**Background**

A university energy laboratory gives open-air demonstrations of what direct sunlight can drive. It needs a solar-powered octocopter drone that hovers just above the ground on sunlight alone, with no stored energy aboard in flight. One will be built this year, by hand where that helps. It is a middle-priced teaching instrument: hobby-grade parts are welcome and costly aerospace parts are not.

**Goals**

- Supply 43 W of electrical power in full sun.
- Lift off and steer in sun of 850 W/m², with the cells at 55 °C.
- Hover with at least 5 mm of air under the lowest point, over smooth, level paving. It need not climb higher.
- Keep its controls alive and settle if a shadow passes.
- Stop on command in full sun, and by itself if the radio signal is lost.
- Let a damaged propeller be changed without cutting the frame.

**Constraints**

- It travels in a flat case, 900 x 900 x 70 mm inside.
- Flying mass: 350 g at most. There is no payload.
- One person carries it by two opposite edges, gripping each edge at its middle.
- Spectators stand close, so blade tips must be shielded from the side. The top may stay open.
- It is stored indoors and flown on dry, calm days. Damp air in storage and summer heat must not loosen the drives.
- For indoor set-up, one drive at a time runs from the laboratory's 3 V, 2 A battery pack, which has a two-pole JST PH plug.

The designer's answer:

**What sunlight can lift**

The mass limit of 350 g is 3.43 N. I aim for 290 g; counting wire and glue piece by piece gives about 315 g, and I size the flight for that: 3.09 N, or 0.39 N a rotor.

Each rotor's share is 43 / 8 = 5.4 W. If 30% of it ends up as useful jet power, a 127 mm propeller gives (1.62 W x √(2 x 1.2 x 0.0127))^(2/3) = 0.43 N. With hot cells at 850 W/m² the array gives about 2.68 V x 15 A = 40 W, and a rotor 0.41 N. That is only 5% above the weight: too little to steer with, and within the error of the estimate. Polycrystalline cells of 1.8 W would leave 0.34 N, less than the weight. An open frame with eight arms therefore loses: it may well stay on the ground in the weather the brief asks for.

So the craft must ride on a cushion. Eight ducts of 0.0135 m² blow under about 0.44 m² of closed plate. With the deck 40 mm up, the air leaves through 3.2 m x 0.04 m = 0.128 m². Ideally that multiplies thrust by 2.7. I count on 1.4, for leaks and suction, so a rotor hovers on 0.28 N. The hot case then keeps about 30% of its thrust for steering. To keep 20% it needs a gain of at least 0.39 / (0.8 x 0.41), about 1.19, and only a flight will settle that.

**Ducts inside, cells outside**

The array is 24 bare monocrystalline cells of 81 x 150 mm and 2.4 W. One layout puts them in a central block of about 499 x 606 mm with ducts along its edges. It fits the case, but the jets then escape at the rim instead of filling the space below. I put the ducts in a 506 mm square panel and six cells on each side as a wing. The plan is a cross, 800 mm each way.

Rotors sit in four pairs, one pair to a side. Opposite pairs turn the same way and neighbouring pairs the other way. Differences between the pairs then give pitch, roll and yaw, as in a four-rotor craft.

**Four strings at 3 V**

All cells in one series string would give 13.2 V at 4.4 A, but without bypass diodes one shaded cell would throttle every rotor. Four strings of six, in parallel, give 3.3 V cool and 2.9 V warm, at 17.6 A, and match the set-up battery. The price is heavy current, so each wing feeds the two controllers on its own beam by its own leads. At 4.4 A these turn 1.6 W a metre into heat, which warms them by about 20 K.

**A gear for a very small motor**

A bought 3 g outrunner gives 0.83 mN m an ampere. Hover takes an estimated 2.9 mN m, so direct drive would need 2.9 / 0.83 + 0.3 = 3.8 A in each motor all the time, above its 3 A peak. A larger motor could do it, at more mass eight times over.

One 4:1 spur stage settles it. At 1.8 A the propeller gets 0.83 x 1.5 x 4 x 0.9 = 4.5 mN m, against a rating of 4, at 6,000 rpm. At 3 A it gets 8 mN m, which the array can give one pair while the opposite pair slows down. In full sun the array could push 17.6 / 8 = 2.2 A through every motor, so the controllers hold the steady current to 1.8 A and allow more only for steering.

The stage has 12 and 48 teeth of module 0.3 on 9 mm centres. A milled nylon holder carries the motor and two bronze bushes. The motor stands beside the rotor, shaft down, so the craft is 55.5 mm tall. Thrust passes from the 1.5 mm steel shaft through the acetal gear's hub into the lower bush. A pressed collar on top carries the rotor at rest. The nylon's press fits start 0.05 to 0.09 mm tight, to allow for swelling; whether creep and heat leave enough isn't shown.

**A grid that weighs little**

Four long cedar rails stand on edge, only 2 mm thick. A 2 x 10 mm rail has five times the bending stiffness of a square stick of the same area. They are deepest under the panel, with windows, and taper to 6 mm at the tips. Half laps join them, with thin gussets glued below. Two crossed keels, 1.5 mm thick, stiffen the 1 mm foam panel.

The hardest load is carrying. At 350 g each loaded rail end takes 0.86 N. At the lap, 0.86 x 147 mm on 2 x 4.5² / 6 = 6.75 mm³ gives 19 MPa. An edge gripped at its middle sees 1.72 x 504 / 4 / 12 = 18 MPa. Cedar stands roughly 50 MPa in bending.

**Holding the tip gap**

Each foam collar is 20 mm tall and shields the blades from the side. Its inside is 130.9 mm across, which leaves 1.95 mm at the tip. Notches and tabs therefore place the drives: each 5 x 5 mm beam locates two holders, a spar locates the beam, and the spar's tabs pass through the panel to a keel. Corner links tie the four beams into one ring, and eyes hold the beams' ends to the panel. Stiffness sets the beam's section, not strength: I estimate that a drive rocks at 140 Hz or more, while the rotors turn at up to 100 Hz. Two blades also push on the beam twice a turn, which meets 140 Hz at 70 turns a second: the drives must be tapped and measured, and the beams deepened if hover falls there.

**Making one**

For a single craft nothing earns a mould. Rails and spars are routed, and beams and links are sawn and then notched. Panel, feet, keels, eyes and gussets are laser-cut flat; collars are cut as strips and rolled warm. Both seats of a holder are milled in one set-up, which fixes the gear centres. Gears are turned and hobbed. Cells, motors, propellers, bushes, shafts, receiver, regulator and stop switch are bought; the other boards are etched and reflowed.

**Wires and controls**

Wing leads run under the panel and come up beside each spar. Thin leads along the spars join the strings at the flight board, which sits on a 10 mm foam pad to spare its gyros. A regulator holds the processors at 3.3 V when the bus sags. The flight board takes back all throttles at 2.3 V, so a shadow makes the craft sink. A slide switch cuts the 3.3 V and turns the motor bridges off. It stands at the outer corner of a wing, and its lever is pushed down to stop, with a finger under the corner to take the push: the switch is about 150 mm outside the feet, and a push alone would tip the hovering craft. Two fine leads join it to the flight board: they are taped to the deck, and glued to it between the ducts, pass through an arch in a link and are glued on top of a rail. A broken lead stops the craft too. Switch and leads add about 1.3 g. Leads are soldered, since plugs would add mass and lose voltage; only the set-up lead ends in a socket, a two-pole JST PH.

**Building and mending**

Keels and rails go together first, then ribs and outer rails. The panel squares the grid before gussets lock it. Feet, collars and the beam ring follow, then holders with motors, then the rotors from below. Boards and wiring come next, and then the cells, kept covered because they are live in light. The stop switch goes on last, since its leads cross the corner of a cell.

A propeller pulls downward off its shaft. The 2.8 mm gap between gear and hub takes a forked tool, so the beam need not bear the pull. A motor change means unsoldering three leads and a hard press fit.

**Check against the brief**

- 43 W: not shown yet. At 60 °C a cell's 0.55 V falls to about 0.48 V, and a string gives 2.88 V; ribbons and wing leads lose about 0.3 V, which leaves 2.58 x 17.6 = 45.4 W, only 6% over on estimated heat and losses. Polycrystalline cells of 1.8 W would give 43.2 W while cool and 43.2 x 2.8 / 3 = 40.3 W after the leads, before full sun warms them. The first string is to be measured in the sun before the others are soldered; if it gives under 43 / 4 = 10.8 W after its leads, these must be thicker.
- Hover and steering at 850 W/m² and 55 °C: to be tested; it rests on the estimated cushion gain.
- 5 mm of air: to be tested; a deck height of 40 mm puts the feet 10 mm up.
- Shadow, stop and radio loss: provided for, to be tested. The switch is at a wing's outer corner, over 200 mm from the nearest duct. In the middle of the deck it would lie within reach of open ducts, and the pilot would have to cut the throttle first, which is no help if the throttle is what fails.
- Propeller change: to be tested for pull-off force.
- Case: met, 800 x 800 x 55.5 mm in 900 x 900 x 70 mm.
- 350 g: met by estimate, 290 g intended and 315 g on the cautious count; to be weighed.
- Carrying: the wood holds, at 19 MPa by this sum; the frame sags visibly, and whether the brittle cells stand that, and a thumb on the two at the grip, is to be tested; if not, the outer rails must be deeper and carry a grip.
- Side shielding: met by the collars, from 9 mm below the deck to 11 mm above, with the blades within about 5 mm of it; the top is open.
- Damp and heat: to be tested. A swollen holder also spreads the gear centres, which leaves little tooth overlap: the contact ratio has to be worked out for a damp holder, and if it nears 1, the holder must be of acetal.
- Set-up battery: to be tested; 1.8 A running and about 0.1 A for the boards come close to its 2 A, and it can't give the 3 A peak, so the controllers must hold to 1.8 A in set-up.
- Cost: not costed; monocrystalline cells may cost more than polycrystalline ones, so all parts are to be priced before ordering.

Cedar and dense foam are heavier than balsa and light foam, and that mass comes straight out of the steering margin. If the cushion's gain falls short, they must change first.

design.py (build123d, millimetres) builds the pieces and their assembly, and ends with product, the parts list, where each made piece names the folder of its shop programs. Its other words: bodies: what moves as one, the first standing still; joins: how the copies of a body hold; joints: a tree, each at 0 in the pose drawn; flexible: thin and springy; couples: gears, screws, belts and cables; cables: drawn only; order: each copy with the way it comes from, and how far; show: about six seconds of the product at work; in_place: wound, tied or threaded where it sits; yearly: how many are made in a year; spec: the ratings, loads, sizes and flows of such a product; drives: what moves each axis; balances: it walks, flies, swims or balances; tolerances: datums, sizes and fits that matter, by piece. Part 1 of 2:

FILE: design.py
"""Solar eight-rotor ground-effect craft: a foam deck in a wooden grid, four wings of bare cells, eight geared drives."""
import math

from build123d import *


# Heights named *_Z count from the deck: the top of the panel and the rails. Sizes are given for the +x side.
DECK = 30  # standing on its feet
SPAN = 800
SIDES = (0, 90, 180, 270)
ENDS = (-1, 1)
GLUE = 0.3  # play of a glued housing, which takes up the scatter of saw and laser
SNUG = 0.2  # play of a tab or saddle that sets the propellers' tip gap
RELIEF = 1.6  # clears the cutter's radius beside the floor of a lap
WOOD = "cedar"
FOAM = "foam"

# Wing grid: four long rails on edge, deepest under the panel, and a cross of two keels between them.
GRID = 502  # between the rails
RAIL_W, ROOT_H, TIP_H = 2, 10, 6
RAIL_X, OUTER_X, OUTER_L = (GRID + RAIL_W) / 2, (SPAN - RAIL_W) / 2, GRID + 2 * RAIL_W
BELLY_H, BELLY_TO, LAND_FROM, LAND_TO = 13, 165, 232, 266
WINDOW_L, WINDOW_H, WINDOW_XS = 33, 7, (24, 62, 100, 148)
KEEL_T, KEEL_H, KEEL_FLAT, KEEL_END_H, TENON_H = 1.5, 10, 60, 6, 3
MORTISE_W, MORTISE_L = KEEL_T + GLUE, TENON_H + 1  # its round ends clear the tenon's corners
RIB_D, RIB_Y, RIB_L = 2, 125, (SPAN - GRID) / 2
RAIL_HOLE, RAIL_LEAD_Y = 2.1, 220  # for ribs and wing leads, at half depth
GUSSET_T, GUSSET = 1, 20
CROSS_GUSSET, CROSS_GUSSET_X = 35, 240
CLEAT_W, CLEAT_H = 4, 2
LONG_CLEAT_SIDE, LONG_CLEAT_Y, LONG_CLEAT_L = 180, 21, 19
SHORT_CLEAT_SIDE, SHORT_CLEAT_Y, SHORT_CLEAT_L = 0, -204, 10

# Panel, collars, feet and pad
PANEL = OUTER_L  # it lies on the keels and in a rebate of the long rails
PANEL_T = 1
WEB_Z = -(PANEL_T + BELLY_H) / 2  # the middle of a rail's belly
ROTOR_X, ROTOR_Y = 176, 69
OPENING = 133
COLLAR_T, COLLAR_H = 1, 20
COLLAR_SEAM, COLLAR_PLAY = 1.2, 0.1  # the seam lets the strip spring out to its opening
TONGUE_W, TONGUE_ANGLES = 5, (60, 180, 300)  # tongues of the panel set a collar's height and clock it
RIM_Z = 11
LEAD_HOLE_D, LEAD_HOLE_X, LEAD_HOLE_Y = 3, 210, 5
FOOT_T, FOOT_TOP, FOOT_SOLE, FOOT_H = 5, 16, 8, 27
PAD, PAD_R, PAD_T = 19, 1, 10

# Rotor frame
BEAM_X, BEAM_L, BEAM_W, BEAM_H = 181, 288, 5, 5  # a drive rocks on this section at 140 Hz or more, and runs at 100
BEAM_Z = 8  # housed in spar, links and collars, which it ties into one ring
BEAM_TOP_Z = BEAM_Z + BEAM_H
BEAM_NOTCH = 0.8  # in its inboard face, for the spar and each holder
NECK_X, NECK_W = BEAM_X + BEAM_NOTCH / 2, BEAM_W - BEAM_NOTCH
SPAR_T, SPAR_FROM, SPAR_TO = 4, 110, OUTER_L / 2
SPAR_H, SPAR_CROWN, SPAR_HEEL, SPAR_TOE = BEAM_TOP_Z, 20, 5, 2
TAB_L, TAB_XS = 18, (130, 230)  # a spar's tabs pass through the panel and are glued to the keel
EYE_D, EYE_T, EYE_Y = 12, 2, ROTOR_Y + OPENING / 2
LINK_L, LINK_T, LINK_H, LINK_Y = 61, 3, BEAM_TOP_Z, 140
LINK_R = (BEAM_X + LINK_Y) / math.sqrt(2)
LINK_SHOULDER = (BEAM_X - LINK_Y - BEAM_W - GLUE) / math.sqrt(2)
LINK_ARCH_W, LINK_ARCH_H = 3, 1.5  # lets the stop leads through

# Array: 3 x 6 inch cells on 2 x 0.1 tabbing ribbon
CELL_L, CELL_W = 150, 81
CELL_T = 0.2
CELL_GAP, MID_GAP, CELLS = 2, 5, 6
CELL_X = (SPAN - CELL_L) / 2
CELL_YS = sorted(e * ((MID_GAP + CELL_W) / 2 + k * (CELL_W + CELL_GAP)) for e in ENDS for k in range(CELLS // 2))
STRING_END = CELL_YS[-1] + CELL_W / 2
RIBBON_W, RIBBON_T, RIBBON_PITCH, RIBBON_FRONT = 2, 0.1, 75, 79
RIBBON_BACK, RIBBON_STEP, RIBBON_LEG = 60, 0.6, 4
RIBBON_XS = [CELL_X + e * RIBBON_PITCH / 2 for e in ENDS]
BUS_L, BUS_W, BUS_T, BUS_X = 112, 5, 0.1, 314
BUS_FACE = GRID / 2 - BUS_T
DAB_L, DAB_W, DAB_H, DAB_R = 6, 3, 1.2, 1
DAB_XS = [CELL_X + e * (CELL_L - DAB_W) / 2 for e in ENDS]

# Drive: one spur stage of 4:1
MODULE, PINION_TEETH, GEAR_TEETH = 0.3, 12, 48
SHIFT, BACKLASH, PRESSURE_ANGLE = 0.3, 0.03, 20
RATIO = GEAR_TEETH / PINION_TEETH
CENTRES = MODULE * (PINION_TEETH + GEAR_TEETH) / 2  # the backlash takes up the run-out of both wheels
HOLDER_H, HOLDER_W, HOLDER_WALL = 5, 6, 1.5
MOTOR_SEAT = 4.91  # a press fit on the motor's 5 mm tube that stays tight when the nylon swells; the pinion passes through it
SADDLE_X, SADDLE_W = NECK_X - ROTOR_X, NECK_W + SNUG
HOLDER_END = SADDLE_X + SADDLE_W / 2 + HOLDER_WALL
HOLDER_TOP_Z = BEAM_TOP_Z + HOLDER_WALL
HOLDER_Z = HOLDER_TOP_Z - HOLDER_H
LEAD_IN = 0.3
SHAFT_D, SHAFT_L, SHAFT_EDGE = 1.5, 18, 0.15
BUSH_D, BUSH_L, BUSH_FLANGE_D, BUSH_FLANGE_T, BUSH_EDGE = 3, 1.5, 4, 0.5, 0.1
BUSH_SEAT = BUSH_D - 0.07  # a press fit that stays tight when the nylon swells
RUN = 0.03  # a bush's bore, as fitted, over its shaft
END_PLAY = 0.2  # set with a feeler as the shaft collar is pressed on
SHAFT_BORE, SHAFT_BORE_FIT = SHAFT_D - 0.05, "H9"  # of gear and shaft collar: a press fit in a hole that a second drill sizes
GEAR_FACE, GEAR_HUB_D, GEAR_HUB_H = 2, 4, 2
GEAR_HOLES, GEAR_HOLE_D, GEAR_HOLE_R = 5, 3.2, 4.1
GEAR_Z = HOLDER_Z - BUSH_FLANGE_T - END_PLAY / 2 - GEAR_HUB_H - GEAR_FACE
PINION_FACE, PINION_BORE = 3, 1.05  # bonded on the smooth 1 mm motor shaft
PINION_Z = GEAR_Z - (PINION_FACE - GEAR_FACE) / 2
SHAFT_COLLAR_D, SHAFT_COLLAR_H = 4, 2
SHAFT_COLLAR_Z = HOLDER_TOP_Z + BUSH_FLANGE_T + END_PLAY / 2
SHAFT_Z = SHAFT_COLLAR_Z + SHAFT_COLLAR_H - SHAFT_L

# Bought 3 g outrunner; z = 0 is its mounting face
MOTOR_TUBE_D, MOTOR_TUBE_L, MOTOR_SHAFT_D = 5, 6, 1
MOTOR_FLANGE_D, MOTOR_FLANGE_T = 9, 1.5
CORE_D, CORE_FROM, CORE_H, CORE_POLES, CORE_POLE_W = 10, 4, 4, 9, 1.8
BELL_D, BELL_FROM, BELL_TO, BELL_WALL, BELL_EDGE = 13, 3, 10.5, 1.2, 1.2
BELL_VENTS, BELL_VENT_D, BELL_VENT_R, BELL_HUB_D, BELL_HUB_H = 5, 2, 3.4, 3, 0.5

# Bought 5 x 3 inch propeller; z = 0 is the top of its hub
PROP_D, PROP_PITCH = 127, 76
HUB_D, HUB_H = 6, 6
PROP_BORE, PROP_GRIP = SHAFT_D - 0.05, 3  # a blind bore that stays tight when the nylon swells
PROP_Z = SHAFT_Z + PROP_GRIP
BLADE_STEEPEST, BLADE_CAMBER = 38, 0.05
BLADE = [(1.6, 3.6, 2.4), (6, 4.6, 1.8), (12, 8.5, 1.2), (19, 13, 0.9), (27, 15.5, 0.8), (36, 16, 0.7), (45, 14.5, 0.6),
         (53, 12.5, 0.6), (59, 10, 0.5), (62, 6.5, 0.5), (PROP_D / 2, 2, 0.4)]  # radius, chord, thickness
PROP_ANGLES = (50, 125, 35, 140, 60, 115, 130, 45)

# Boards, and the plated holes that take their wires
BOARD_T, BOARD_R, WIRE_HOLE = 0.8, 1, 0.7
ESC_W, ESC_L, ESC_Y = 12, 16, 27
ESC_ROW = 6.7
ESC_POWER = {"plus": -4.9, "plus link": -3.3, "minus link": 3.3, "minus": 4.9}  # holes, clear of the beam
ESC_FINE = {"logic": -1.2, "signal": 1.2}  # pads on top, each for two fine wires
ESC_OUT = (-3.6, 0, 3.6)  # pads on top
FLIGHT = 26
TIE_Y = 2.7
FLIGHT_ROW = 11.6
FLIGHT_ARM = {"minus": -TIE_Y, "logic": -TIE_Y / 3, "signal": TIE_Y / 3, "plus": TIE_Y}
FLIGHT_TRIO = (5.4, 7.2, 9)  # along the edge, for a module's three leads
SETUP_XS = (-7.2, -5.4)  # on the +y edge
STOP_ROW, STOP_Y = 14.5, 1.8  # along and beside the diagonal between +x and +y
RADIO_SIDE, REGULATOR_SIDE = 0, 270  # turned from the -y edge
MODULE_EDGE = 13  # the inner edge of receiver and regulator lies under the flight board's edge
RECEIVER_L, RECEIVER_W, RECEIVER_X, RECEIVER_CHIP, RECEIVER_CHIP_H = 18, 10, 3, 5, 1
REGULATOR_L, REGULATOR_W, REGULATOR_COIL, REGULATOR_COIL_H = 9, 7, 3, 1.5
AERIAL_D, AERIAL_L, AERIAL_ANGLE = 0.5, 31, 215
SOCKET_L, SOCKET_W, SOCKET_H, SOCKET_PITCH = 8, 6, 4.5, 2  # JST PH
SOCKET_WALL, SOCKET_DEPTH, SOCKET_KEY, SOCKET_PIN, SOCKET_PIN_L = 0.5, 4.5, 1.2, 0.5, 3.4
SOCKET_X, SOCKET_Y = -9, 31
SWITCH_L, SWITCH_W, SWITCH_H = 8.5, 3.6, 3.5
SWITCH_LEVER, SWITCH_LEVER_L, SWITCH_PITCH, SWITCH_PIN, SWITCH_PIN_L = 1.5, 3, 2.5, 0.5, 2.5
SWITCH_X, SWITCH_Y, SWITCH_Z = 389, (OUTER_L + SWITCH_W) / 2, -2  # on the outer flank of a long rail's tip
LEAD_D, FINE_D = 0.8, 0.5  # thin-walled 24 and 30 AWG
LEAD_X = RAIL_X - 5  # where the wing leads run under the panel

# Clear tape over the leads
TAPE_T, TAPE_FOOT, TAPE_PLAY = 0.1, 2, 0.1
HARNESS_TAPE_L, CROSS_TAPE_L, HARNESS_TAPE_X = 70, 5, 70
LEAD_TAPE_L, LEAD_TAPE_YS = 12, (40, 120, 195)
STOP_TAPE_XS = (70, 290)  # along the diagonal; between the ducts the leads are glued down

ON_FLOOR = (Align.CENTER, Align.CENTER, Align.MIN)
HANGING = (Align.CENTER, Align.CENTER, Align.MAX)


def turned(x, y, angle):
    c, s = math.cos(math.radians(angle)), math.sin(math.radians(angle))
    return round(x * c - y * s, 6), round(x * s + y * c, 6)


def mirrored(half):
    """An outline from its +x half."""
    return half + [(-x, y) for x, y in half[::-1]]


ROTORS = [(side, end) for side in SIDES for end in ENDS]
ROTOR_CENTRES = [turned(ROTOR_X, end * ROTOR_Y, side) for side, end in ROTORS]
LEAD_HOLES = [turned(LEAD_HOLE_X, end * LEAD_HOLE_Y, side) for side, end in ROTORS]


# ---------------------------------------------------------------- foam

def make_panel():
    with BuildPart() as panel:
        with BuildSketch():
            Rectangle(PANEL, PANEL)
            for (side, end), centre in zip(ROTORS, ROTOR_CENTRES):
                with Locations(centre):
                    Circle(OPENING / 2, mode=Mode.SUBTRACT)
                    with Locations([Rot(0, 0, side + angle) * Pos(OPENING / 2, 0) for angle in TONGUE_ANGLES]):
                        Rectangle(2 * COLLAR_T, TONGUE_W)
            with Locations([Rot(0, 0, side) * Pos(x, 0) for side in SIDES for x in TAB_XS]):
                Rectangle(TAB_L + SNUG, SPAR_T + SNUG, mode=Mode.SUBTRACT)
            with Locations(LEAD_HOLES):
                Circle(LEAD_HOLE_D / 2, mode=Mode.SUBTRACT)
        extrude(amount=PANEL_T)
    return panel.part


def make_collar():
    """A strip rolled into the duct round a propeller; its seam lies on +x and is filled with glue.
    Curled small, it goes into its opening and springs out over the panel's three tongues. Two notches house the beam."""
    outside = (OPENING - COLLAR_PLAY) / 2
    with BuildPart() as collar:
        with BuildSketch():
            Circle(outside)
            Circle(outside - COLLAR_T, mode=Mode.SUBTRACT)
            Rectangle(OPENING, COLLAR_SEAM, align=(Align.MIN, Align.CENTER), mode=Mode.SUBTRACT)
        extrude(amount=COLLAR_H)
        with Locations((BEAM_X - ROTOR_X, 0, COLLAR_H)):
            Box(BEAM_W + GLUE, OPENING, RIM_Z - BEAM_Z, align=HANGING, mode=Mode.SUBTRACT)
        with Locations([Rot(0, 0, angle) * Pos(outside, 0, COLLAR_H - RIM_Z - PANEL_T / 2) for angle in TONGUE_ANGLES]):
            Box(4 * COLLAR_T, TONGUE_W + GLUE, PANEL_T + SNUG, mode=Mode.SUBTRACT)
    return collar.part


def make_foot():
    """Straddles a lower rail and butts against the cross gusset."""
    with BuildPart() as foot:
        with BuildSketch():
            Polygon(*mirrored([(FOOT_SOLE / 2, 0), (FOOT_TOP / 2, FOOT_H)]), align=None)
            with Locations((0, DECK - ROOT_H)):
                Rectangle(RAIL_W + SNUG, ROOT_H, align=(Align.CENTER, Align.MIN), mode=Mode.SUBTRACT)
        extrude(amount=FOOT_T)
    return foot.part


def make_board_pad():
    """Soft block over the keels' crossing, which keeps the drives' vibration from the gyros."""
    with BuildPart() as pad:
        with BuildSketch():
            RectangleRounded(PAD, PAD, PAD_R)
        extrude(amount=PAD_T)
    return pad.part


# ---------------------------------------------------------------- wood
# Rails, keels, spars and eyes are drawn flat, with y up and y = 0 at the deck.

FROM_ABOVE, FROM_BELOW = (Align.CENTER, Align.MIN), (Align.CENTER, Align.MAX)


def laps(places, width, opening):
    """Notches with a relief at each side of the floor; places: the middles of their floors."""
    with BuildSketch() as notches:
        with Locations(places):
            Rectangle(width, BELLY_H, align=opening)
            SlotOverall(width + RELIEF, RELIEF, align=opening)
    return notches.sketch


def both_ways(x, y):
    return [(end * x, y) for end in ENDS]


def end_laps(length, way):
    """Half laps in both ends of a rail, open upward (way 1) or downward (-1), with a relief in each corner."""
    shoulder, offset = length / 2 - RAIL_W, RELIEF / math.sqrt(8)
    with BuildSketch() as notches:
        with Locations(both_ways(length / 2, (way - 1) * TIP_H / 2)):
            Rectangle(2 * RAIL_W, TIP_H)
        with Locations(both_ways(shoulder + offset, way * offset - TIP_H / 2)):
            Circle(RELIEF / 2)
    return notches.sketch


def long_rail(opening):
    """Its top is rebated for the panel. Windows, holes and the keel's mortise lie between two unbroken flanges."""
    rebate, root_middle = (PANEL + GLUE) / 2, -(PANEL_T + ROOT_H) / 2
    with BuildPart() as rail:
        with BuildSketch():
            Polygon(*mirrored([(BELLY_TO, -BELLY_H), (LAND_FROM, -ROOT_H), (LAND_TO, -ROOT_H), (SPAN / 2 - GUSSET, -TIP_H), (SPAN / 2, -TIP_H),
                               (SPAN / 2, 0), (rebate + PANEL_T, 0), (rebate, -PANEL_T)]), align=None)
            add(laps(both_ways(RAIL_X, root_middle), RAIL_W + GLUE, opening), mode=Mode.SUBTRACT)
            add(end_laps(SPAN, 1), mode=Mode.SUBTRACT)
            with Locations([place for x in WINDOW_XS for place in both_ways(x, WEB_Z)]):
                SlotOverall(WINDOW_L, WINDOW_H, mode=Mode.SUBTRACT)
            with Locations((0, TENON_H / 2 - PANEL_T - KEEL_END_H)):
                SlotOverall(MORTISE_L, MORTISE_W, rotation=90, mode=Mode.SUBTRACT)
            with Locations(both_ways(RIB_Y, WEB_Z) + both_ways(RAIL_LEAD_Y, root_middle)):
                Circle(RAIL_HOLE / 2, mode=Mode.SUBTRACT)
        extrude(amount=RAIL_W)
    return rail.part


def make_lower_rail():
    return long_rail(FROM_ABOVE)


def make_upper_rail():
    return long_rail(FROM_BELOW)


def make_outer_rail():
    with BuildPart() as rail:
        with BuildSketch():
            Rectangle(OUTER_L, TIP_H, align=FROM_BELOW)
            add(end_laps(OUTER_L, -1), mode=Mode.SUBTRACT)
            with Locations(both_ways(RIB_Y, -TIP_H / 2)):
                Circle(RAIL_HOLE / 2, mode=Mode.SUBTRACT)
        extrude(amount=RAIL_W)
    return rail.part


def keel(opening):
    """Under the panel, it joins two opposite spars, carries the flight board and is tenoned into two rails."""
    end_z = -PANEL_T - KEEL_END_H
    with BuildPart() as web:
        with BuildSketch():
            Polygon(*mirrored([(KEEL_FLAT, -PANEL_T - KEEL_H), (GRID / 2, end_z), (PANEL / 2, end_z), (PANEL / 2, end_z + TENON_H),
                               (GRID / 2, end_z + TENON_H), (GRID / 2, -PANEL_T)]), align=None)
            with Locations((0, -PANEL_T - KEEL_H / 2)):
                Rectangle(KEEL_T + GLUE, KEEL_H, align=opening, mode=Mode.SUBTRACT)
        extrude(amount=KEEL_T)
    return web.part


def make_lower_keel():
    return keel(FROM_ABOVE)


def make_upper_keel():
    return keel(FROM_BELOW)


def make_rib():
    """A dowel that keeps the outer rail straight under the cells' edges."""
    with BuildPart() as rib:
        Cylinder(RIB_D / 2, RIB_L, rotation=(0, 90, 0))
    return rib.part


def corner_plate(leg):
    with BuildPart() as plate:
        with BuildSketch():
            Polygon((0, 0), (leg, 0), (0, leg), align=None)
        extrude(amount=GUSSET_T)
    return plate.part


def make_gusset():
    return corner_plate(GUSSET)


def make_cross_gusset():
    """Bridges the notch in the underside of a crossing."""
    return corner_plate(CROSS_GUSSET)


def cleat(length):
    """A slip of wood on a cell's edge, over the outer rail."""
    with BuildPart() as slip:
        Box(length, CLEAT_W, CLEAT_H)
    return slip.part


def make_long_cleat():
    return cleat(LONG_CLEAT_L)


def make_short_cleat():
    return cleat(SHORT_CLEAT_L)


def make_spar():
    """Tapered web that houses a beam and passes its lift to the keel; x = 0 is the craft's middle."""
    with BuildPart() as spar:
        with BuildSketch():
            Polygon((SPAR_FROM, 0), (SPAR_TO, 0), (SPAR_TO, SPAR_TOE), (BEAM_X + SPAR_CROWN / 2, SPAR_H), (BEAM_X - SPAR_CROWN / 2, SPAR_H),
                    (SPAR_FROM, SPAR_HEEL), align=None)
            with Locations([(x, -PANEL_T / 2) for x in TAB_XS]):
                Trapezoid(TAB_L, PANEL_T, 45, rotation=180)
            add(laps([(NECK_X, BEAM_Z)], NECK_W + SNUG, FROM_ABOVE), mode=Mode.SUBTRACT)
        extrude(amount=SPAR_T)
    return spar.part


BEAM_NOTCHES = [(-ROTOR_Y, HOLDER_W + SNUG), (0, SPAR_T + SNUG), (ROTOR_Y, HOLDER_W + SNUG)]  # middle, width


def make_beam():
    """+y faces the craft's middle. Its notches place it on the spar, and each holder in the centre of its collar."""
    with BuildPart() as beam:
        Box(BEAM_L, BEAM_W, BEAM_H)
        for x, width in BEAM_NOTCHES:
            with Locations((x, BEAM_W / 2, 0)):
                Box(width, 2 * BEAM_NOTCH, BEAM_H, mode=Mode.SUBTRACT)
    return beam.part


def make_eye():
    """Stands on the panel against a collar, and takes the beam's end."""
    middle = BEAM_Z + BEAM_H / 2
    with BuildPart() as eye:
        with BuildSketch():
            Rectangle(EYE_D, middle, align=(Align.CENTER, Align.MIN))
            with Locations((0, middle)):
                Circle(EYE_D / 2)
                Rectangle(BEAM_W + SNUG, BEAM_H + SNUG, mode=Mode.SUBTRACT)
        extrude(amount=EYE_T)
    return eye.part


def make_link():
    """Stands on the panel; a rebate with a 45 degree shoulder at each end takes a beam. +y faces the craft's middle."""
    with BuildPart() as link:
        Box(LINK_L, LINK_T, LINK_H, align=ON_FLOOR)
        Box(LINK_ARCH_W, LINK_T, LINK_ARCH_H, align=ON_FLOOR, mode=Mode.SUBTRACT)
        with BuildSketch(Plane.XY.offset(BEAM_Z)):
            Rectangle(LINK_L, LINK_T)
            Trapezoid(2 * LINK_SHOULDER + LINK_T, LINK_T, 45, rotation=180, mode=Mode.SUBTRACT)
        extrude(amount=BEAM_H, mode=Mode.SUBTRACT)
    return link.part


# ---------------------------------------------------------------- drive

def holder_outline():
    """The rotor's axis is at the origin, the motor's on -x and the beam on +x."""
    boss = MOTOR_SEAT / 2 + HOLDER_WALL
    half = [(-CENTRES - boss, boss / 2), (-CENTRES - boss / 2, boss), (-CENTRES + boss / 2, boss), (-HOLDER_W / 2, HOLDER_W / 2), (HOLDER_END, HOLDER_W / 2)]
    with BuildSketch() as outline:
        Polygon(*((x, -y) for x, y in half), *half[::-1], align=None)
    return outline.sketch


HOLDER_SEATS = [(-CENTRES, MOTOR_SEAT), (0, BUSH_SEAT)]  # x, diameter


def make_holder():
    """Saddle for the beam, seat for the bushes, and a seat into which the motor's tube is pressed."""
    with BuildPart() as holder:
        extrude(holder_outline(), amount=HOLDER_H)
        with Locations((SADDLE_X, 0, 0)):
            Box(SADDLE_W, HOLDER_W, HOLDER_H - HOLDER_WALL, align=ON_FLOOR, mode=Mode.SUBTRACT)
        for x, d in HOLDER_SEATS:
            with Locations(Location((x, 0, HOLDER_H)), Location((x, 0, 0), (180, 0, 0))):
                CounterSinkHole(d / 2, d / 2 + LEAD_IN, HOLDER_H, counter_sink_angle=90)
    return holder.part


def make_bush():
    """Oiled plain bearing; z = 0 is the face of the flange that seats on the holder."""
    bore, seat, flange = (SHAFT_D + RUN) / 2, BUSH_D / 2, BUSH_FLANGE_D / 2
    with BuildPart() as bush:
        with BuildSketch(Plane.XZ):
            Polygon((bore, BUSH_EDGE - BUSH_FLANGE_T), (bore + BUSH_EDGE, -BUSH_FLANGE_T), (flange, -BUSH_FLANGE_T), (flange, 0), (seat, 0),
                    (seat, BUSH_L - LEAD_IN), (seat - BUSH_EDGE, BUSH_L), (bore + BUSH_EDGE, BUSH_L), (bore, BUSH_L - BUSH_EDGE), align=None)
        revolve(axis=Axis.Z)
    return bush.part


def make_shaft():
    """A plain pin. Its lower end stands on the floor of the propeller's bore; its upper end is flush with the shaft collar."""
    with BuildPart() as shaft:
        Cylinder(SHAFT_D / 2, SHAFT_L, align=ON_FLOOR)
        chamfer(shaft.edges().filter_by(GeomType.CIRCLE), SHAFT_EDGE)
    return shaft.part


def tip_diameter(teeth, shift):
    return MODULE * (teeth + 2 + 2 * shift)


def toothed(teeth, shift):
    """Involute outline with a tooth on +x."""
    angle, pitch = math.radians(PRESSURE_ANGLE), MODULE * teeth / 2
    base, tip = pitch * math.cos(angle), tip_diameter(teeth, shift) / 2
    root = tip - 2.25 * MODULE
    thickness = MODULE * (math.pi / 2 + 2 * shift * math.tan(angle)) - BACKLASH

    def flank(r, way, middle):
        roll = math.acos(min(base / r, 1))
        half = thickness / (2 * pitch) + math.tan(angle) - angle - math.tan(roll) + roll
        return turned(r, 0, middle + way * math.degrees(half))

    start, step = max(base, root), 360 / teeth
    radii = (start, (start + tip) / 2, tip)
    with BuildSketch() as wheel:
        with BuildLine():
            for middle in (k * step for k in range(teeth)):
                for way in ENDS:
                    ThreePointArc(*(flank(r, way, middle) for r in radii))
                    if root < base:
                        Line(flank(root, way, middle), flank(base, way, middle))
                ThreePointArc(flank(tip, -1, middle), turned(tip, 0, middle), flank(tip, 1, middle))
                Line(flank(root, 1, middle), flank(root, -1, middle + step))
        make_face()
    return wheel.sketch


def make_gear():
    """Its hub's top is the thrust face that runs on the lower bush."""
    with BuildPart() as gear:
        extrude(toothed(GEAR_TEETH, -SHIFT), amount=GEAR_FACE)
        Cylinder(GEAR_HUB_D / 2, GEAR_FACE + GEAR_HUB_H, align=ON_FLOOR)
        with Locations((0, 0, GEAR_FACE + GEAR_HUB_H)):
            CounterSinkHole(SHAFT_BORE / 2, SHAFT_BORE / 2 + LEAD_IN, counter_sink_angle=90)
        with PolarLocations(GEAR_HOLE_R, GEAR_HOLES):
            Hole(GEAR_HOLE_D / 2)
    return gear.part


def make_pinion():
    """Bonded on the bench, flush with the motor's shaft; it goes in and comes out with the motor."""
    with BuildPart() as pinion:
        extrude(toothed(PINION_TEETH, SHIFT), amount=PINION_FACE)
        with Locations((0, 0, PINION_FACE)):
            CounterSinkHole(PINION_BORE / 2, PINION_BORE / 2 + LEAD_IN, counter_sink_angle=90)
    return pinion.part


def make_shaft_collar():
    """Carries the rotor on the upper bush while it gives no thrust."""
    with BuildPart() as ring:
        Cylinder(SHAFT_COLLAR_D / 2, SHAFT_COLLAR_H, align=ON_FLOOR)
        with Locations(Rot(180, 0, 0)):
            CounterSinkHole(SHAFT_BORE / 2, SHAFT_BORE / 2 + LEAD_IN, counter_sink_angle=90)
    return ring.part


def make_motor_stator():
    with BuildPart() as stator:
        Cylinder(MOTOR_TUBE_D / 2, MOTOR_TUBE_L, align=HANGING)
        chamfer(stator.edges().sort_by(Axis.Z)[0], LEAD_IN)
        Cylinder(MOTOR_FLANGE_D / 2, MOTOR_FLANGE_T, align=ON_FLOOR)
        Cylinder(MOTOR_TUBE_D / 2, CORE_FROM, align=ON_FLOOR)
        with BuildSketch(Plane.XY.offset(CORE_FROM)):
            with PolarLocations(0, CORE_POLES):
                Rectangle(CORE_D, CORE_POLE_W, align=(Align.MIN, Align.CENTER))
            Circle(CORE_D / 2, mode=Mode.INTERSECT)
        extrude(amount=CORE_H)
        Hole((MOTOR_SHAFT_D + RUN) / 2)
    return stator.part


def make_motor_bell():
    """Magnet bell with its shaft."""
    with BuildPart() as bell:
        with Locations((0, 0, BELL_FROM)):
            Cylinder(BELL_D / 2, BELL_TO - BELL_FROM, align=ON_FLOOR)
            chamfer(bell.edges().sort_by(Axis.Z)[-1], BELL_EDGE)
            Cylinder(BELL_D / 2 - BELL_WALL, BELL_TO - BELL_FROM - BELL_WALL, align=ON_FLOOR, mode=Mode.SUBTRACT)
        with PolarLocations(BELL_VENT_R, BELL_VENTS):
            Hole(BELL_VENT_D / 2, depth=2 * BELL_TO)
        with Locations((0, 0, BELL_TO + BELL_HUB_H)):
            Cylinder(BELL_HUB_D / 2, BELL_TO + BELL_HUB_H - CORE_FROM - CORE_H - END_PLAY / 2, align=HANGING)
        with Locations((0, 0, BELL_TO)):
            Cylinder(MOTOR_SHAFT_D / 2, BELL_TO + HOLDER_TOP_Z - PINION_Z, align=HANGING)
    return bell.part


def propeller(hand):
    """hand 1 lifts when it turns anticlockwise seen from above, -1 when it turns clockwise."""
    stations = (-0.5, -0.3, 0, 0.25, 0.43, 0.5)  # along the chord, from the trailing edge
    fullness = (0.3, 0.6, 0.95, 1, 0.75, 0.3)
    with BuildPart() as prop:
        for radius, chord, thickness in BLADE:
            twist = min(math.degrees(math.atan(PROP_PITCH / (2 * math.pi * radius))), BLADE_STEEPEST)
            skins = [[turned(u * chord, BLADE_CAMBER * chord * (0.5 - 4 * u * u) + way * f * thickness / 2, twist)
                      for u, f in zip(stations, fullness)] for way in ENDS]
            under, over = [[(hand * y, z - HUB_H / 2) for y, z in skin] for skin in skins]
            with BuildSketch(Plane.YZ.offset(radius)):
                with BuildLine():
                    Spline(*under)
                    Line(under[-1], over[-1])
                    Spline(*over[::-1])
                    Line(over[0], under[0])
                make_face()
        blade = loft()
        add(blade, rotation=(0, 0, 180))
        Cylinder(HUB_D / 2, HUB_H, align=HANGING)
        Hole(PROP_BORE / 2, PROP_GRIP)
    return prop.part


def make_right_propeller():
    return propeller(1)


def make_left_propeller():
    return propeller(-1)


# ---------------------------------------------------------------- array

def make_cell():
    with BuildPart() as cell:
        Box(CELL_L, CELL_W, CELL_T, align=ON_FLOOR)
    return cell.part


def ribbon(section):
    """A ribbon from its side view (y, z); y = 0 is the edge of a cell and z = 0 its back."""
    with BuildPart() as strip:
        with BuildSketch(Plane.YZ):
            Polygon(*section, align=None)
        extrude(amount=RIBBON_W / 2, both=True)
    return strip.part


def make_cell_ribbon():
    """From the front of one cell, through the gap, to the back of the next."""
    under = [(-RIBBON_FRONT, CELL_T), (RIBBON_STEP, CELL_T), (CELL_GAP - RIBBON_STEP, -RIBBON_T), (RIBBON_BACK, -RIBBON_T)]
    return ribbon(under + [(y, z + RIBBON_T) for y, z in under[::-1]])


def tail(length, level, way):
    """Lies on the last cell of a string at this level, and turns down onto the bus strip."""
    reach, top = BUS_FACE - STRING_END, level + RIBBON_T
    section = [(-length, level), (reach - RIBBON_T, level), (reach - RIBBON_T, -RIBBON_LEG), (reach, -RIBBON_LEG), (reach, top), (-length, top)]
    return ribbon([(way * y, z) for y, z in section][::way])


def make_minus_ribbon():
    return tail(RIBBON_FRONT, CELL_T, 1)


def make_plus_ribbon():
    return tail(RIBBON_BACK, -RIBBON_T, -1)


def make_bus_strip():
    with BuildPart() as bus:
        Box(BUS_L, BUS_T, BUS_W, align=HANGING)
    return bus.part


def make_dab():
    """Soft adhesive that stands in a gap, over a rail, and laps the corners of two cells."""
    with BuildPart() as dab:
        with BuildSketch(Plane.XY.offset(CELL_T)):
            SlotOverall(DAB_L, DAB_W, rotation=90)
        extrude(amount=DAB_H)
        fillet(dab.edges().group_by(Axis.Z)[-1], DAB_R)
        Box(DAB_W, CELL_GAP, CELL_T, align=ON_FLOOR)
    return dab.part


# ---------------------------------------------------------------- boards

ESC_HOLES = [(x, -ESC_ROW) for x in ESC_POWER.values()]
FLIGHT_HOLES = [*(turned(FLIGHT_ROW, y, side) for side in SIDES for y in FLIGHT_ARM.values()),
                *(turned(x, -FLIGHT_ROW, side) for side in (RADIO_SIDE, REGULATOR_SIDE) for x in FLIGHT_TRIO),
                *((x, FLIGHT_ROW) for x in SETUP_XS), *(turned(STOP_ROW, end * STOP_Y, 45) for end in ENDS)]


def board(width, length, holes):
    with BuildPart() as laminate:
        with BuildSketch():
            RectangleRounded(width, length, BOARD_R)
            with Locations(holes):
                Circle(WIRE_HOLE / 2, mode=Mode.SUBTRACT)
        extrude(amount=BOARD_T)
    return laminate.part


def make_speed_controller():
    """Both supplies and the throttle come in at -y; the three phases leave at +y."""
    return board(ESC_W, ESC_L, ESC_HOLES)


def make_flight_board():
    """Its leads are soldered in on the bench, before it is stuck on its pad."""
    return board(FLIGHT, FLIGHT, FLIGHT_HOLES)


def make_receiver():
    """Uncased module with its quarter-wave wire aerial."""
    with BuildPart() as receiver:
        Box(RECEIVER_L, RECEIVER_W, BOARD_T, align=ON_FLOOR)
        with Locations((-RECEIVER_L / 4, 0, BOARD_T)):
            Box(RECEIVER_CHIP, RECEIVER_CHIP, RECEIVER_CHIP_H, align=ON_FLOOR)
        with BuildSketch(Plane((AERIAL_D - RECEIVER_L / 2, 0, BOARD_T), z_dir=(*turned(1, 0, AERIAL_ANGLE), 0))):
            Circle(AERIAL_D / 2)
        extrude(amount=AERIAL_L)
    return receiver.part


def make_regulator():
    """Gives all nine processors and the receiver 3.3 V, from a bus above that or far below it."""
    with BuildPart() as regulator:
        Box(REGULATOR_L, REGULATOR_W, BOARD_T, align=ON_FLOOR)
        with Locations((0, -REGULATOR_W / 5, BOARD_T)):
            Box(REGULATOR_COIL, REGULATOR_COIL, REGULATOR_COIL_H, align=ON_FLOOR)
    return regulator.part


def make_setup_socket():
    """Its keyed mouth faces +y. It hangs on a flying lead and is held in the fingers while the battery is plugged in."""
    mouth = Plane.XZ.offset(-SOCKET_L / 2)
    with BuildPart() as socket:
        Box(SOCKET_W, SOCKET_L, SOCKET_H)
        with BuildSketch(mouth):
            Rectangle(SOCKET_W - 2 * SOCKET_WALL, SOCKET_H - 2 * SOCKET_WALL)
            Rectangle(SOCKET_KEY, SOCKET_H, align=(Align.CENTER, Align.MIN))
        extrude(amount=SOCKET_DEPTH, mode=Mode.SUBTRACT)
        with BuildSketch(mouth.offset(SOCKET_DEPTH)):
            with Locations(both_ways(SOCKET_PITCH / 2, 0)):
                Rectangle(SOCKET_PIN, SOCKET_PIN)
        extrude(amount=-SOCKET_PIN_L)
    return socket.part


def make_stop_switch():
    """Stands on end at the tip of a rail. Its lever faces outward and is up in flight; pushed down, it stops the craft."""
    with BuildPart() as switch:
        Box(SWITCH_L, SWITCH_W, SWITCH_H, align=ON_FLOOR)
        with Locations((-SWITCH_LEVER / 2, 0, SWITCH_H)):
            Box(SWITCH_LEVER, SWITCH_LEVER, SWITCH_LEVER_L, align=ON_FLOOR)
        with Locations([(x, 0, 0) for x in (-SWITCH_PITCH, 0, SWITCH_PITCH)]):
            Box(SWITCH_PIN, SWITCH_PIN, SWITCH_PIN_L, align=HANGING)
    return switch.part


def tape(length, width, d):
    """Stuck down on both sides of leads that are d thick, lie side by side over this width, and run along x."""
    crown, rise = width / 2, d + TAPE_PLAY
    half = [(crown, rise), (crown + d, 0), (crown + d + TAPE_FOOT, 0)]
    under = [(-y, z) for y, z in half[::-1]] + half
    with BuildPart() as strip:
        with BuildSketch(Plane.YZ):
            Polygon(*under, *((y, z + TAPE_T) for y, z in under[::-1]), align=None)
        extrude(amount=length / 2, both=True)
    return strip.part


def make_harness_tape():
    return tape(HARNESS_TAPE_L, 2 * TIE_Y + LEAD_D, LEAD_D)


def make_cross_tape():
    return tape(CROSS_TAPE_L, 2 * TIE_Y + LEAD_D, LEAD_D)


def make_lead_tape():
    return tape(LEAD_TAPE_L, LEAD_D, LEAD_D)


# ---------------------------------------------------------------- places

def at(side, x, y, z, turn=0):
    """A place given for the +x side and from the deck, carried round to another side."""
    return Rot(0, 0, side) * Pos(x, y, DECK + z) * Rot(0, 0, turn)


def on_rotor(z, turn=0):
    return [at(side, ROTOR_X, end * ROTOR_Y, z, turn) for side, end in ROTORS]


def on_motor(z, turn=0):
    return [at(side, ROTOR_X - CENTRES, end * ROTOR_Y, z, turn) for side, end in ROTORS]


RIGHT_HANDED = [side % 180 == 0 for side, end in ROTORS]
PROP_PLACES = [place * Rot(0, 0, angle) for place, angle in zip(on_rotor(PROP_Z), PROP_ANGLES)]
GAP_YS = [(a + b) / 2 for a, b in zip(CELL_YS, CELL_YS[1:])]
DABS = [(x, y) for x in DAB_XS for y in GAP_YS if y or x > CELL_X]
UPRIGHT, INVERTED = Rot(90, 0, 0), Rot(180, 0, 0)
RIB_SLOPE = math.degrees(math.atan((-TIP_H / 2 - WEB_Z) / (OUTER_X - RAIL_X)))
RIB_PLACE = Pos((SPAN - RIB_L) / 2, 0, (WEB_Z - TIP_H / 2) / 2) * Rot(0, -RIB_SLOPE, 0)
CLEAT_X, CLEAT_Z = (SPAN - CLEAT_W) / 2, CELL_T + CLEAT_H / 2


def on_edge(thickness):
    """Stands a flat piece up, with its thickness about y = 0."""
    return Pos(0, thickness / 2, 0) * UPRIGHT

if __name__ == "__main__":
    lower_rail, upper_rail, outer_rail, rib = make_lower_rail(), make_upper_rail(), make_outer_rail(), make_rib()
    gusset, cross_gusset, collar, foot = make_gusset(), make_cross_gusset(), make_collar(), make_foot()
    spar, beam, eye, link = make_spar(), make_beam(), make_eye(), make_link()
    holder, bush, shaft, gear, pinion, shaft_collar = make_holder(), make_bush(), make_shaft(), make_gear(), make_pinion(), make_shaft_collar()
    stator, bell, right_prop, left_prop = make_motor_stator(), make_motor_bell(), make_right_propeller(), make_left_propeller()
    cell, cell_ribbon, plus_ribbon, minus_ribbon = make_cell(), make_cell_ribbon(), make_plus_ribbon(), make_minus_ribbon()
    bus_strip, dab, controller = make_bus_strip(), make_dab(), make_speed_controller()
    harness_tape, cross_tape, lead_tape = make_harness_tape(), make_cross_tape(), make_lead_tape()
    assembly = Compound(children=[
        *[at(side, RAIL_X, 0, 0, 90) * on_edge(RAIL_W) * lower_rail for side in SIDES[1::2]],  # Lower rail
        *[at(side, RAIL_X, 0, 0, 90) * on_edge(RAIL_W) * upper_rail for side in SIDES[::2]],  # Upper rail
        *[at(side, OUTER_X, 0, 0, 90) * on_edge(RAIL_W) * outer_rail for side in SIDES],  # Outer rail
        at(90, 0, 0, 0) * on_edge(KEEL_T) * make_lower_keel(),  # Lower keel-1
        at(0, 0, 0, 0) * on_edge(KEEL_T) * make_upper_keel(),  # Upper keel-1
        *[at(side, 0, end * RIB_Y, 0) * RIB_PLACE * rib for side, end in ROTORS],  # Rib
        *[at(side, SPAN / 2, end * OUTER_L / 2, -TIP_H - GUSSET_T, 135 + 45 * end) * gusset for side, end in ROTORS],  # Gusset
        *[at(side, CROSS_GUSSET_X, CROSS_GUSSET_X, -ROOT_H - GUSSET_T) * cross_gusset for side in SIDES],  # Cross gusset
        at(0, -CROSS_GUSSET / 3, -CROSS_GUSSET / 3, -PANEL_T - KEEL_H - GUSSET_T) * cross_gusset,  # Cross gusset-5
        at(0, 0, 0, -PANEL_T) * make_panel(),  # Panel-1
        *[at(side, ROTOR_X, end * ROTOR_Y, RIM_Z - COLLAR_H) * collar for side, end in ROTORS],  # Collar
        *[at(side, RAIL_X, end * (CROSS_GUSSET_X - FOOT_T / 2), -DECK) * on_edge(FOOT_T) * foot for side in SIDES[1::2] for end in ENDS],  # Foot
        *[at(side, 0, 0, 0) * on_edge(SPAR_T) * spar for side in SIDES],  # Spar
        *[at(side + 45, LINK_R, 0, 0, 90) * link for side in SIDES],  # Link
        *[at(side, BEAM_X, 0, BEAM_Z + BEAM_H / 2, 90) * beam for side in SIDES],  # Beam
        *[at(side, BEAM_X, end * (EYE_Y + EYE_T / 2), 0) * on_edge(EYE_T) * eye for side, end in ROTORS],  # Eye
        *[place * holder for place in on_rotor(HOLDER_Z)],  # Holder
        *[place * bush for place in on_rotor(HOLDER_Z)],  # Bush
        *[place * INVERTED * bush for place in on_rotor(HOLDER_TOP_Z)],  # Bush
        *[place * stator for place in on_motor(HOLDER_TOP_Z)],  # Motor stator
        *[place * bell for place in on_motor(HOLDER_TOP_Z)],  # Motor bell
        *[place * pinion for place in on_motor(PINION_Z, 180 / PINION_TEETH)],  # Pinion
        *[place * shaft for place in on_rotor(SHAFT_Z)],  # Shaft
        *[place * gear for place in on_rotor(GEAR_Z)],  # Gear
        *[place * shaft_collar for place in on_rotor(SHAFT_COLLAR_Z)],  # Shaft collar
        *[place * right_prop for place, right in zip(PROP_PLACES, RIGHT_HANDED) if right],  # Right propeller
        *[place * left_prop for place, right in zip(PROP_PLACES, RIGHT_HANDED) if not right],  # Left propeller
        *[at(side, BEAM_X, end * ESC_Y, BEAM_TOP_Z, 90 - 90 * end) * controller for side, end in ROTORS],  # Speed controller
        at(0, 0, 0, 0) * make_board_pad(),  # Board pad-1
        at(0, 0, 0, PAD_T) * make_flight_board(),  # Flight board-1
        at(RADIO_SIDE, RECEIVER_X, -MODULE_EDGE - RECEIVER_W / 2, 0) * make_receiver(),  # Receiver-1
        at(REGULATOR_SIDE, FLIGHT_TRIO[1], -MODULE_EDGE - REGULATOR_W / 2, 0) * make_regulator(),  # Regulator-1
        at(0, SOCKET_X, SOCKET_Y, SOCKET_H / 2) * make_setup_socket(),  # Setup socket-1
        at(0, SWITCH_X, SWITCH_Y, SWITCH_Z) * Rot(0, 90, 0) * make_stop_switch(),  # Stop switch-1
        *[at(side, BUS_X, end * (BUS_FACE + BUS_T / 2), 0) * bus_strip for side, end in ROTORS],  # Bus strip
        *[at(side, CELL_X, y, 0) * cell for side in SIDES for y in CELL_YS],  # Cell
        *[at(side, x, y + CELL_W / 2, 0) * cell_ribbon for side in SIDES for y in CELL_YS[:-1] for x in RIBBON_XS],  # Cell ribbon
        *[at(side, x, -STRING_END, 0) * plus_ribbon for side in SIDES for x in RIBBON_XS],  # Plus ribbon
        *[at(side, x, STRING_END, 0) * minus_ribbon for side in SIDES for x in RIBBON_XS],  # Minus ribbon
        *[at(side, x, y, 0) * dab for side in SIDES for x, y in DABS],  # Dab
        at(LONG_CLEAT_SIDE, CLEAT_X, LONG_CLEAT_Y, CLEAT_Z, 90) * make_long_cleat(),  # Long cleat-1
        at(SHORT_CLEAT_SIDE, CLEAT_X, SHORT_CLEAT_Y, CLEAT_Z, 90) * make_short_cleat(),  # Short cleat-1
        *[at(side, HARNESS_TAPE_X, 0, 0) * harness_tape for side in SIDES[::2]],  # Harness tape
        *[at(side, HARNESS_TAPE_X, 0, 0) * cross_tape for side in SIDES[1::2]],  # Cross tape
        *[at(45, x, 0, 0) * cross_tape for x in STOP_TAPE_XS],  # Cross tape
        *[at(side, LEAD_X, end * y, -PANEL_T, 90) * INVERTED * lead_tape for side, end in ROTORS for y in LEAD_TAPE_YS],  # Lead tape
    ])


# ---------------------------------------------------------------- what holds what, and the order of assembly

UP, DOWN = [0, 0, 1], [0, 0, -1]
QUARTERS = range(len(SIDES))
NUMBERS = range(1, len(ROTORS) + 1)


def copies(name, count):
    return [f"{name}-{n}" for n in range(1, count + 1)]


def of_side(name, k, each=1):
    """The copies of a piece that belong to side k."""
    return [f"{name}-{k % len(SIDES) * each + n}" for n in range(1, each + 1)]


def root_rail(k):
    return f"{'Lower' if k % 2 else 'Upper'} rail-{k % len(SIDES) // 2 + 1}"


def keel_of(k):
    return f"{'Lower' if k % 2 else 'Upper'} keel-1"


def cell_at(side, y):
    return of_side("Cell", SIDES.index(side), CELLS)[sum(gap < y for gap in GAP_YS)]


def propeller_of(n):
    right = RIGHT_HANDED[n - 1]
    return f"{'Right' if right else 'Left'} propeller-{RIGHT_HANDED[:n].count(right)}"


def ribbons_of(k):
    """Pairs of ribbons along a string, from its plus end to its minus end."""
    between = of_side("Cell ribbon", k, 2 * (CELLS - 1))
    return [of_side("Plus ribbon", k, 2), *(between[i:i + 2] for i in range(0, len(between), 2)), of_side("Minus ribbon", k, 2)]


def side_joins(k):
    root, before, after = root_rail(k), root_rail(k - 1), root_rail(k + 1)
    outer, spar, beam, link, cross = (of_side(name, k)[0] for name in ("Outer rail", "Spar", "Beam", "Link", "Cross gusset"))
    first, last = of_side("Gusset", k, 2)
    cells, buses, ribbons = of_side("Cell", k, CELLS), of_side("Bus strip", k, 2), ribbons_of(k)
    glued = [(root, after), (outer, before), (outer, after), (keel_of(k), root), ("Panel-1", root),
             (cross, root), (cross, after), (first, outer), (first, before), (last, outer), (last, after),
             (spar, "Panel-1"), (spar, keel_of(k)), (link, "Panel-1"),
             (beam, spar), (beam, link), (beam, of_side("Link", k - 1)[0]), (buses[0], before), (buses[1], after)]
    glued += [(foot, root) for foot in of_side("Foot", k // 2, 2) if k % 2]
    glued += [(rib, rail) for rib in of_side("Rib", k, 2) for rail in (root, outer)]
    glued += [(cell, piece) for cell in cells for piece in ("Panel-1", outer)]
    glued += [(ring, piece) for ring in of_side("Collar", k, 2) + of_side("Eye", k, 2) for piece in ("Panel-1", beam)]
    glued += [(strip, "Panel-1") for strip in (f"{'Cross' if k % 2 else 'Harness'} tape-{k // 2 + 1}", *of_side("Lead tape", k, 2 * len(LEAD_TAPE_YS)))]
    glued += [(piece, beam) for piece in of_side("Holder", k, 2) + of_side("Speed controller", k, 2)]
    glued += [(dab, outer if x > CELL_X else cell_at(SIDES[k], y)) for dab, (x, y) in zip(of_side("Dab", k, len(DABS)), DABS)]
    soldered = [(strip, cell) for i, cell in enumerate(cells) for strip in ribbons[i] + ribbons[i + 1]]
    soldered += [(strip, bus) for pair, bus in zip((ribbons[0], ribbons[-1]), buses) for strip in pair]
    return [[*pair, "glue"] for pair in glued] + [[*pair, "solder"] for pair in soldered]


def drive_joins(n):
    pressed = [(piece, f"Holder-{n}") for piece in (f"Bush-{n}", f"Bush-{n + len(ROTORS)}", f"Motor stator-{n}")]
    pressed += [(piece, f"Shaft-{n}") for piece in (f"Gear-{n}", f"Shaft collar-{n}", propeller_of(n))]
    return [[*pair, "press"] for pair in pressed] + [[f"Pinion-{n}", f"Motor bell-{n}", "glue"]]


def single_joins():
    glued = [("Flight board-1", "Board pad-1"), *((piece, "Panel-1") for piece in ("Board pad-1", "Receiver-1", "Regulator-1")),
             ("Upper keel-1", "Lower keel-1"), *((piece, keel_of(k)) for piece in ("Panel-1", "Cross gusset-5") for k in (0, 1)),
             ("Stop switch-1", root_rail(1)), *((strip, "Panel-1") for strip in copies("Cross tape", 2 + len(STOP_TAPE_XS))[2:]),
             ("Long cleat-1", cell_at(LONG_CLEAT_SIDE, LONG_CLEAT_Y)), ("Short cleat-1", cell_at(SHORT_CLEAT_SIDE, SHORT_CLEAT_Y))]
    return [[*pair, "glue"] for pair in glued]


def put(names, way=UP, travel=30):
    return {"put": names, "from": way, "travel": travel}


def toward(k, x, y):
    """A level direction, given for the +x side, on side k."""
    return [*turned(x, y, SIDES[k]), 0]


def grid_steps():
    """Each keel takes its two rails, and one such H drops into the laps of the other. Ribs and outer rails go on from outside."""
    halves = [[{"put": [keel_of(first)]}, *(put([root_rail(k)], toward(k, 1, 0)) for k in QUARTERS[first::2])] for first in (1, 0)]
    wings = [put(names, toward(k, 1, 0)) for k in QUARTERS for names in (of_side("Rib", k, 2), of_side("Outer rail", k))]
    return [*halves[0], {"group": "upper half", "steps": halves[1]}, put(["@upper half"]), *wings]


def ring_steps():
    """Spars, beams, eyes and links find each other by their notches, and the spars' tabs place that ring on the panel."""
    eyes = [put([eye], toward(k, 0, end)) for k in QUARTERS for eye, end in zip(of_side("Eye", k, 2), ENDS)]
    steps = [{"put": copies("Beam", 4)}, *eyes, put(copies("Link", 4), DOWN), put(copies("Spar", 4), DOWN)]
    return [{"group": "ring", "steps": steps}, put(["@ring"])]


def drive_steps(n):
    """Bushes and motor are pressed into the holder on the bench, the motor by a fork on its flange, under the bell.
    The holder drops into its notch in the beam, and the rotor comes up from below."""
    return [{"group": f"geared motor {n}", "steps": [{"put": [f"Motor stator-{n}", f"Motor bell-{n}"]}, put([f"Pinion-{n}"], DOWN)]},
            {"group": f"bearing {n}", "steps": [{"put": [f"Holder-{n}"]}, put([f"Bush-{n}"], DOWN), put([f"Bush-{n + len(ROTORS)}"]),
                                                put([f"@geared motor {n}"])]},
            put([f"@bearing {n}"]),
            {"group": f"shaft {n}", "steps": [{"put": [f"Shaft-{n}"]}, put([f"Gear-{n}"], DOWN), put([propeller_of(n)], DOWN)]},
            put([f"@shaft {n}"], DOWN, 40), put([f"Shaft collar-{n}"])]


def string_steps(k):
    pairs = ribbons_of(k)
    steps = [{"put": of_side("Cell", k, CELLS)[:1]}, put(pairs[0], DOWN)]
    for cell, pair in zip(of_side("Cell", k, CELLS)[1:], pairs[1:]):
        steps += [put(pair), put([cell])]
    return [{"group": f"string {k + 1}", "steps": steps + [put(pairs[-1])]}, put([f"@string {k + 1}"])]


# ---------------------------------------------------------------- wiring

def wire(side, d, finish, *points):
    """points: x, y, z from the deck, then the wire's direction there; given for the +x side."""
    return {"d": d, "finish": finish,
            "through": [["frame", [*turned(x, y, side), round(DECK + z, 6)], [*turned(u, v, side), w]] for x, y, z, u, v, w in points]}


ESC_TOP_Z = BEAM_TOP_Z + BOARD_T
ESC_IN_Y, ESC_OUT_Y = ESC_Y - ESC_ROW, ESC_Y + ESC_ROW
TAPE_FROM, TAPE_TO = (HARNESS_TAPE_X + end * HARNESS_TAPE_L / 2 for end in ENDS)
ON_DECK = (LEAD_D + TAPE_PLAY) / 2
LOOP = 3.5  # radius with which a lead turns down into a board
PALE, PINK, DARK = "#d8c8bc plastic", "#c98a8a plastic", "black plastic"


def esc_x(end, pad):
    return BEAM_X + end * (ESC_POWER | ESC_FINE)[pad]


def wing_lead(side, end):
    """From a bus strip through the rail, along the panel's underside, and up beside the spar."""
    e, x, under = end, esc_x(end, "minus" if end > 0 else "plus"), -PANEL_T - (LEAD_D + TAPE_PLAY) / 2
    start, through = BUS_X - BUS_L / 2 + 4, -(PANEL_T + ROOT_H) / 2
    return wire(side, LEAD_D, PALE,
                (start, e * BUS_FACE, -BUS_W / 2, 0, -e, 0), (start, e * (RAIL_LEAD_Y + 8), through, 0, -e, 0),
                (RAIL_X, e * RAIL_LEAD_Y, through, -1, 0, 0), (LEAD_X, e * (RAIL_LEAD_Y - 5), through + 1, 0, -e, 0.3),
                (LEAD_X, e * (RAIL_LEAD_Y - 18), under, 0, -e, 0),
                (LEAD_X, e * 30, under, 0, -e, 0), (LEAD_HOLE_X + 16, e * LEAD_HOLE_Y, under, -1, 0, 0),
                (LEAD_HOLE_X + 4, e * LEAD_HOLE_Y, -PANEL_T - 3, -1, 0, 0), (LEAD_HOLE_X, e * LEAD_HOLE_Y, -PANEL_T / 2, 0, 0, 1),
                (LEAD_HOLE_X - 8, e * LEAD_HOLE_Y, SPAR_H, -1, 0, 0.5), (x, e * (ESC_IN_Y - LOOP), ESC_TOP_Z + LOOP, 0, e, 0),
                (x, e * ESC_IN_Y, ESC_TOP_Z, 0, 0, -1))


def beam_link(side, d, pad, rise):
    """Across the spar, from a pad of the controller at -y to the same pad of the one at +y."""
    a, b = (esc_x(end, pad) for end in ENDS)
    return wire(side, d, DARK, (a, -ESC_IN_Y, ESC_TOP_Z, 0, 0, 1), (a, LOOP - ESC_IN_Y, ESC_TOP_Z + LOOP, 0, 1, 0),
                (BEAM_X, 0, BEAM_TOP_Z + rise, (b - a) / ESC_IN_Y, 1, 0), (b, ESC_IN_Y - LOOP, ESC_TOP_Z + LOOP, 0, 1, 0),
                (b, ESC_IN_Y, ESC_TOP_Z, 0, 0, -1))


def tie(side, end):
    """From the flight board over the deck and along the spar's flank to a controller."""
    y, x = end * TIE_Y, esc_x(end, "plus" if end > 0 else "minus")
    return wire(side, LEAD_D, PALE, (FLIGHT_ROW, y, PAD_T, 0, 0, -1), (FLIGHT_ROW + 6, y, PAD_T / 2, 1, 0, -0.2),
                (TAPE_FROM, y, ON_DECK, 1, 0, 0), (SPAR_FROM, y, ON_DECK, 1, 0, 0), (BEAM_X - 20, y, RIM_Z + 0.5, 1, 0, 0.3),
                (x, end * (ESC_IN_Y - LOOP), ESC_TOP_Z + LOOP, 0, end, 0), (x, end * ESC_IN_Y, ESC_TOP_Z, 0, 0, -1))


def fine_lead(side, end):
    """The throttle (+y) or the processors' 3.3 V (-y): beside a tie, then up the spar's ridge."""
    pad = "signal" if end > 0 else "logic"
    x, y, beside = esc_x(end, pad) - LEAD_D, FLIGHT_ARM[pad], end * (TIE_Y - LEAD_D)
    return wire(side, FINE_D, PALE, (FLIGHT_ROW, y, PAD_T, 0, 0, -1), (FLIGHT_ROW + 6, y, PAD_T / 2, 1, 0, -0.2),
                (TAPE_FROM, beside, ON_DECK, 1, 0, 0), (TAPE_TO - 1, beside, ON_DECK, 1, 0, 0), (SPAR_FROM, y, SPAR_HEEL + 1, 1, 0, 0.13),
                (BEAM_X - SPAR_CROWN / 2, y, SPAR_H + 1, 1, 0, 0.2), (x, end * (ESC_IN_Y - LOOP), ESC_TOP_Z + LOOP + 1, 0, end, 0),
                (x, end * ESC_IN_Y, ESC_TOP_Z, 0, 0, -1))


def phase(side, end, k):
    """One of the motor's three enamelled leads."""
    x, spread = BEAM_X + ESC_OUT[k], k - 1
    return wire(side, FINE_D, "copper", (x, end * ESC_OUT_Y, ESC_TOP_Z, 0, 0, 1), (x, end * (ESC_OUT_Y + 2.2), ESC_TOP_Z + 2.2, 0, end, 0),
                (BEAM_X + spread * 0.7, end * (ESC_OUT_Y + 15), BEAM_TOP_Z + 0.8, 0, end, 0),
                (ROTOR_X - CENTRES + 3 + spread * 0.7, end * (ROTOR_Y - 3.3 + spread * 0.6), HOLDER_TOP_Z + 1, -0.6, end, 0))


def module_lead(side, x):
    """From the flight board down to a pad of the receiver or the regulator."""
    return wire(side, FINE_D, PINK, (x, -FLIGHT_ROW, PAD_T, 0, 0, -1), (x, -MODULE_EDGE - 1, BOARD_T, 0, 0, -1))


def setup_lead(end):
    """A free loop from the flight board to the socket, long enough to lift that off the deck."""
    x, cup, top = SETUP_XS[end > 0], SOCKET_X + end * SOCKET_PITCH / 2, PAD_T + BOARD_T
    return wire(0, LEAD_D, PINK, (x, FLIGHT_ROW, top, 0, 0, 1), (x, FLIGHT_ROW + 4, top + 5, 0, 1, 0),
                ((x + cup) / 2, FLIGHT_ROW + 9, top - 2, 0, 0.2, -1), (cup, SOCKET_Y - SOCKET_L / 2, SOCKET_H / 2, 0, 1, 0))


def stop_lead(end):
    """From the flight board along the diagonal, through a link's arch, over the panel's corner and on a rail's top to the stop switch."""
    beside = end * 0.35
    deck = [(*turned(x, beside, 45), z, 1, 1, 0) for x, z in ((STOP_ROW + 24, ON_DECK), (LINK_R, ON_DECK), (LINK_R + 85, ON_DECK),
                                                              (LINK_R + 118, ON_DECK + 0.6))]
    return wire(0, FINE_D, PINK, (*turned(STOP_ROW, end * STOP_Y, 45), PAD_T, 0, 0, -1),
                (*turned(STOP_ROW + 6, end * STOP_Y, 45), PAD_T / 2, 1, 1, -0.3), *deck,
                (RAIL_X + 10, RAIL_X + beside, ON_DECK, 1, 0, 0), (SWITCH_X - 23, RAIL_X + beside, ON_DECK, 1, 0, 0),
                (SWITCH_X - 13, SWITCH_Y + beside, ON_DECK, 1, 0, 0),
                (SWITCH_X - SWITCH_PIN_L, SWITCH_Y, SWITCH_Z + (0 if end > 0 else SWITCH_PITCH), 1, 0, 0))


def side_wires(side):
    links = ((LEAD_D, "plus link", 0.7), (LEAD_D, "minus link", 1.6), (FINE_D, "signal", 2.4), (FINE_D, "logic", 3))
    return [*(lead(side, end) for lead in (wing_lead, tie, fine_lead) for end in ENDS), *(beam_link(side, *link) for link in links),
            *(phase(side, end, k) for end in ENDS for k in range(len(ESC_OUT)))]


def spin(*turns):
    return {f"rotor {n}": 360 * turns[(n - 1) // 2] * (1 if RIGHT_HANDED[n - 1] else -1) for n in NUMBERS}


MOTOR = "brushless outrunner motor 13 mm with a 5 mm bearing tube, 11500 rpm/V, 3 V 5.4 W, 3 A peak"
RIBBON = {"bought": "tinned copper tabbing ribbon 2 x 0.1, cut to length", "material": "copper", "finish": "tin", "flexible": True}
STICK = {"material": WOOD, "finish": "pine"}
TAPE = {"bought": "clear adhesive tape, cut to size", "material": "PET", "finish": "clear", "flexible": True}
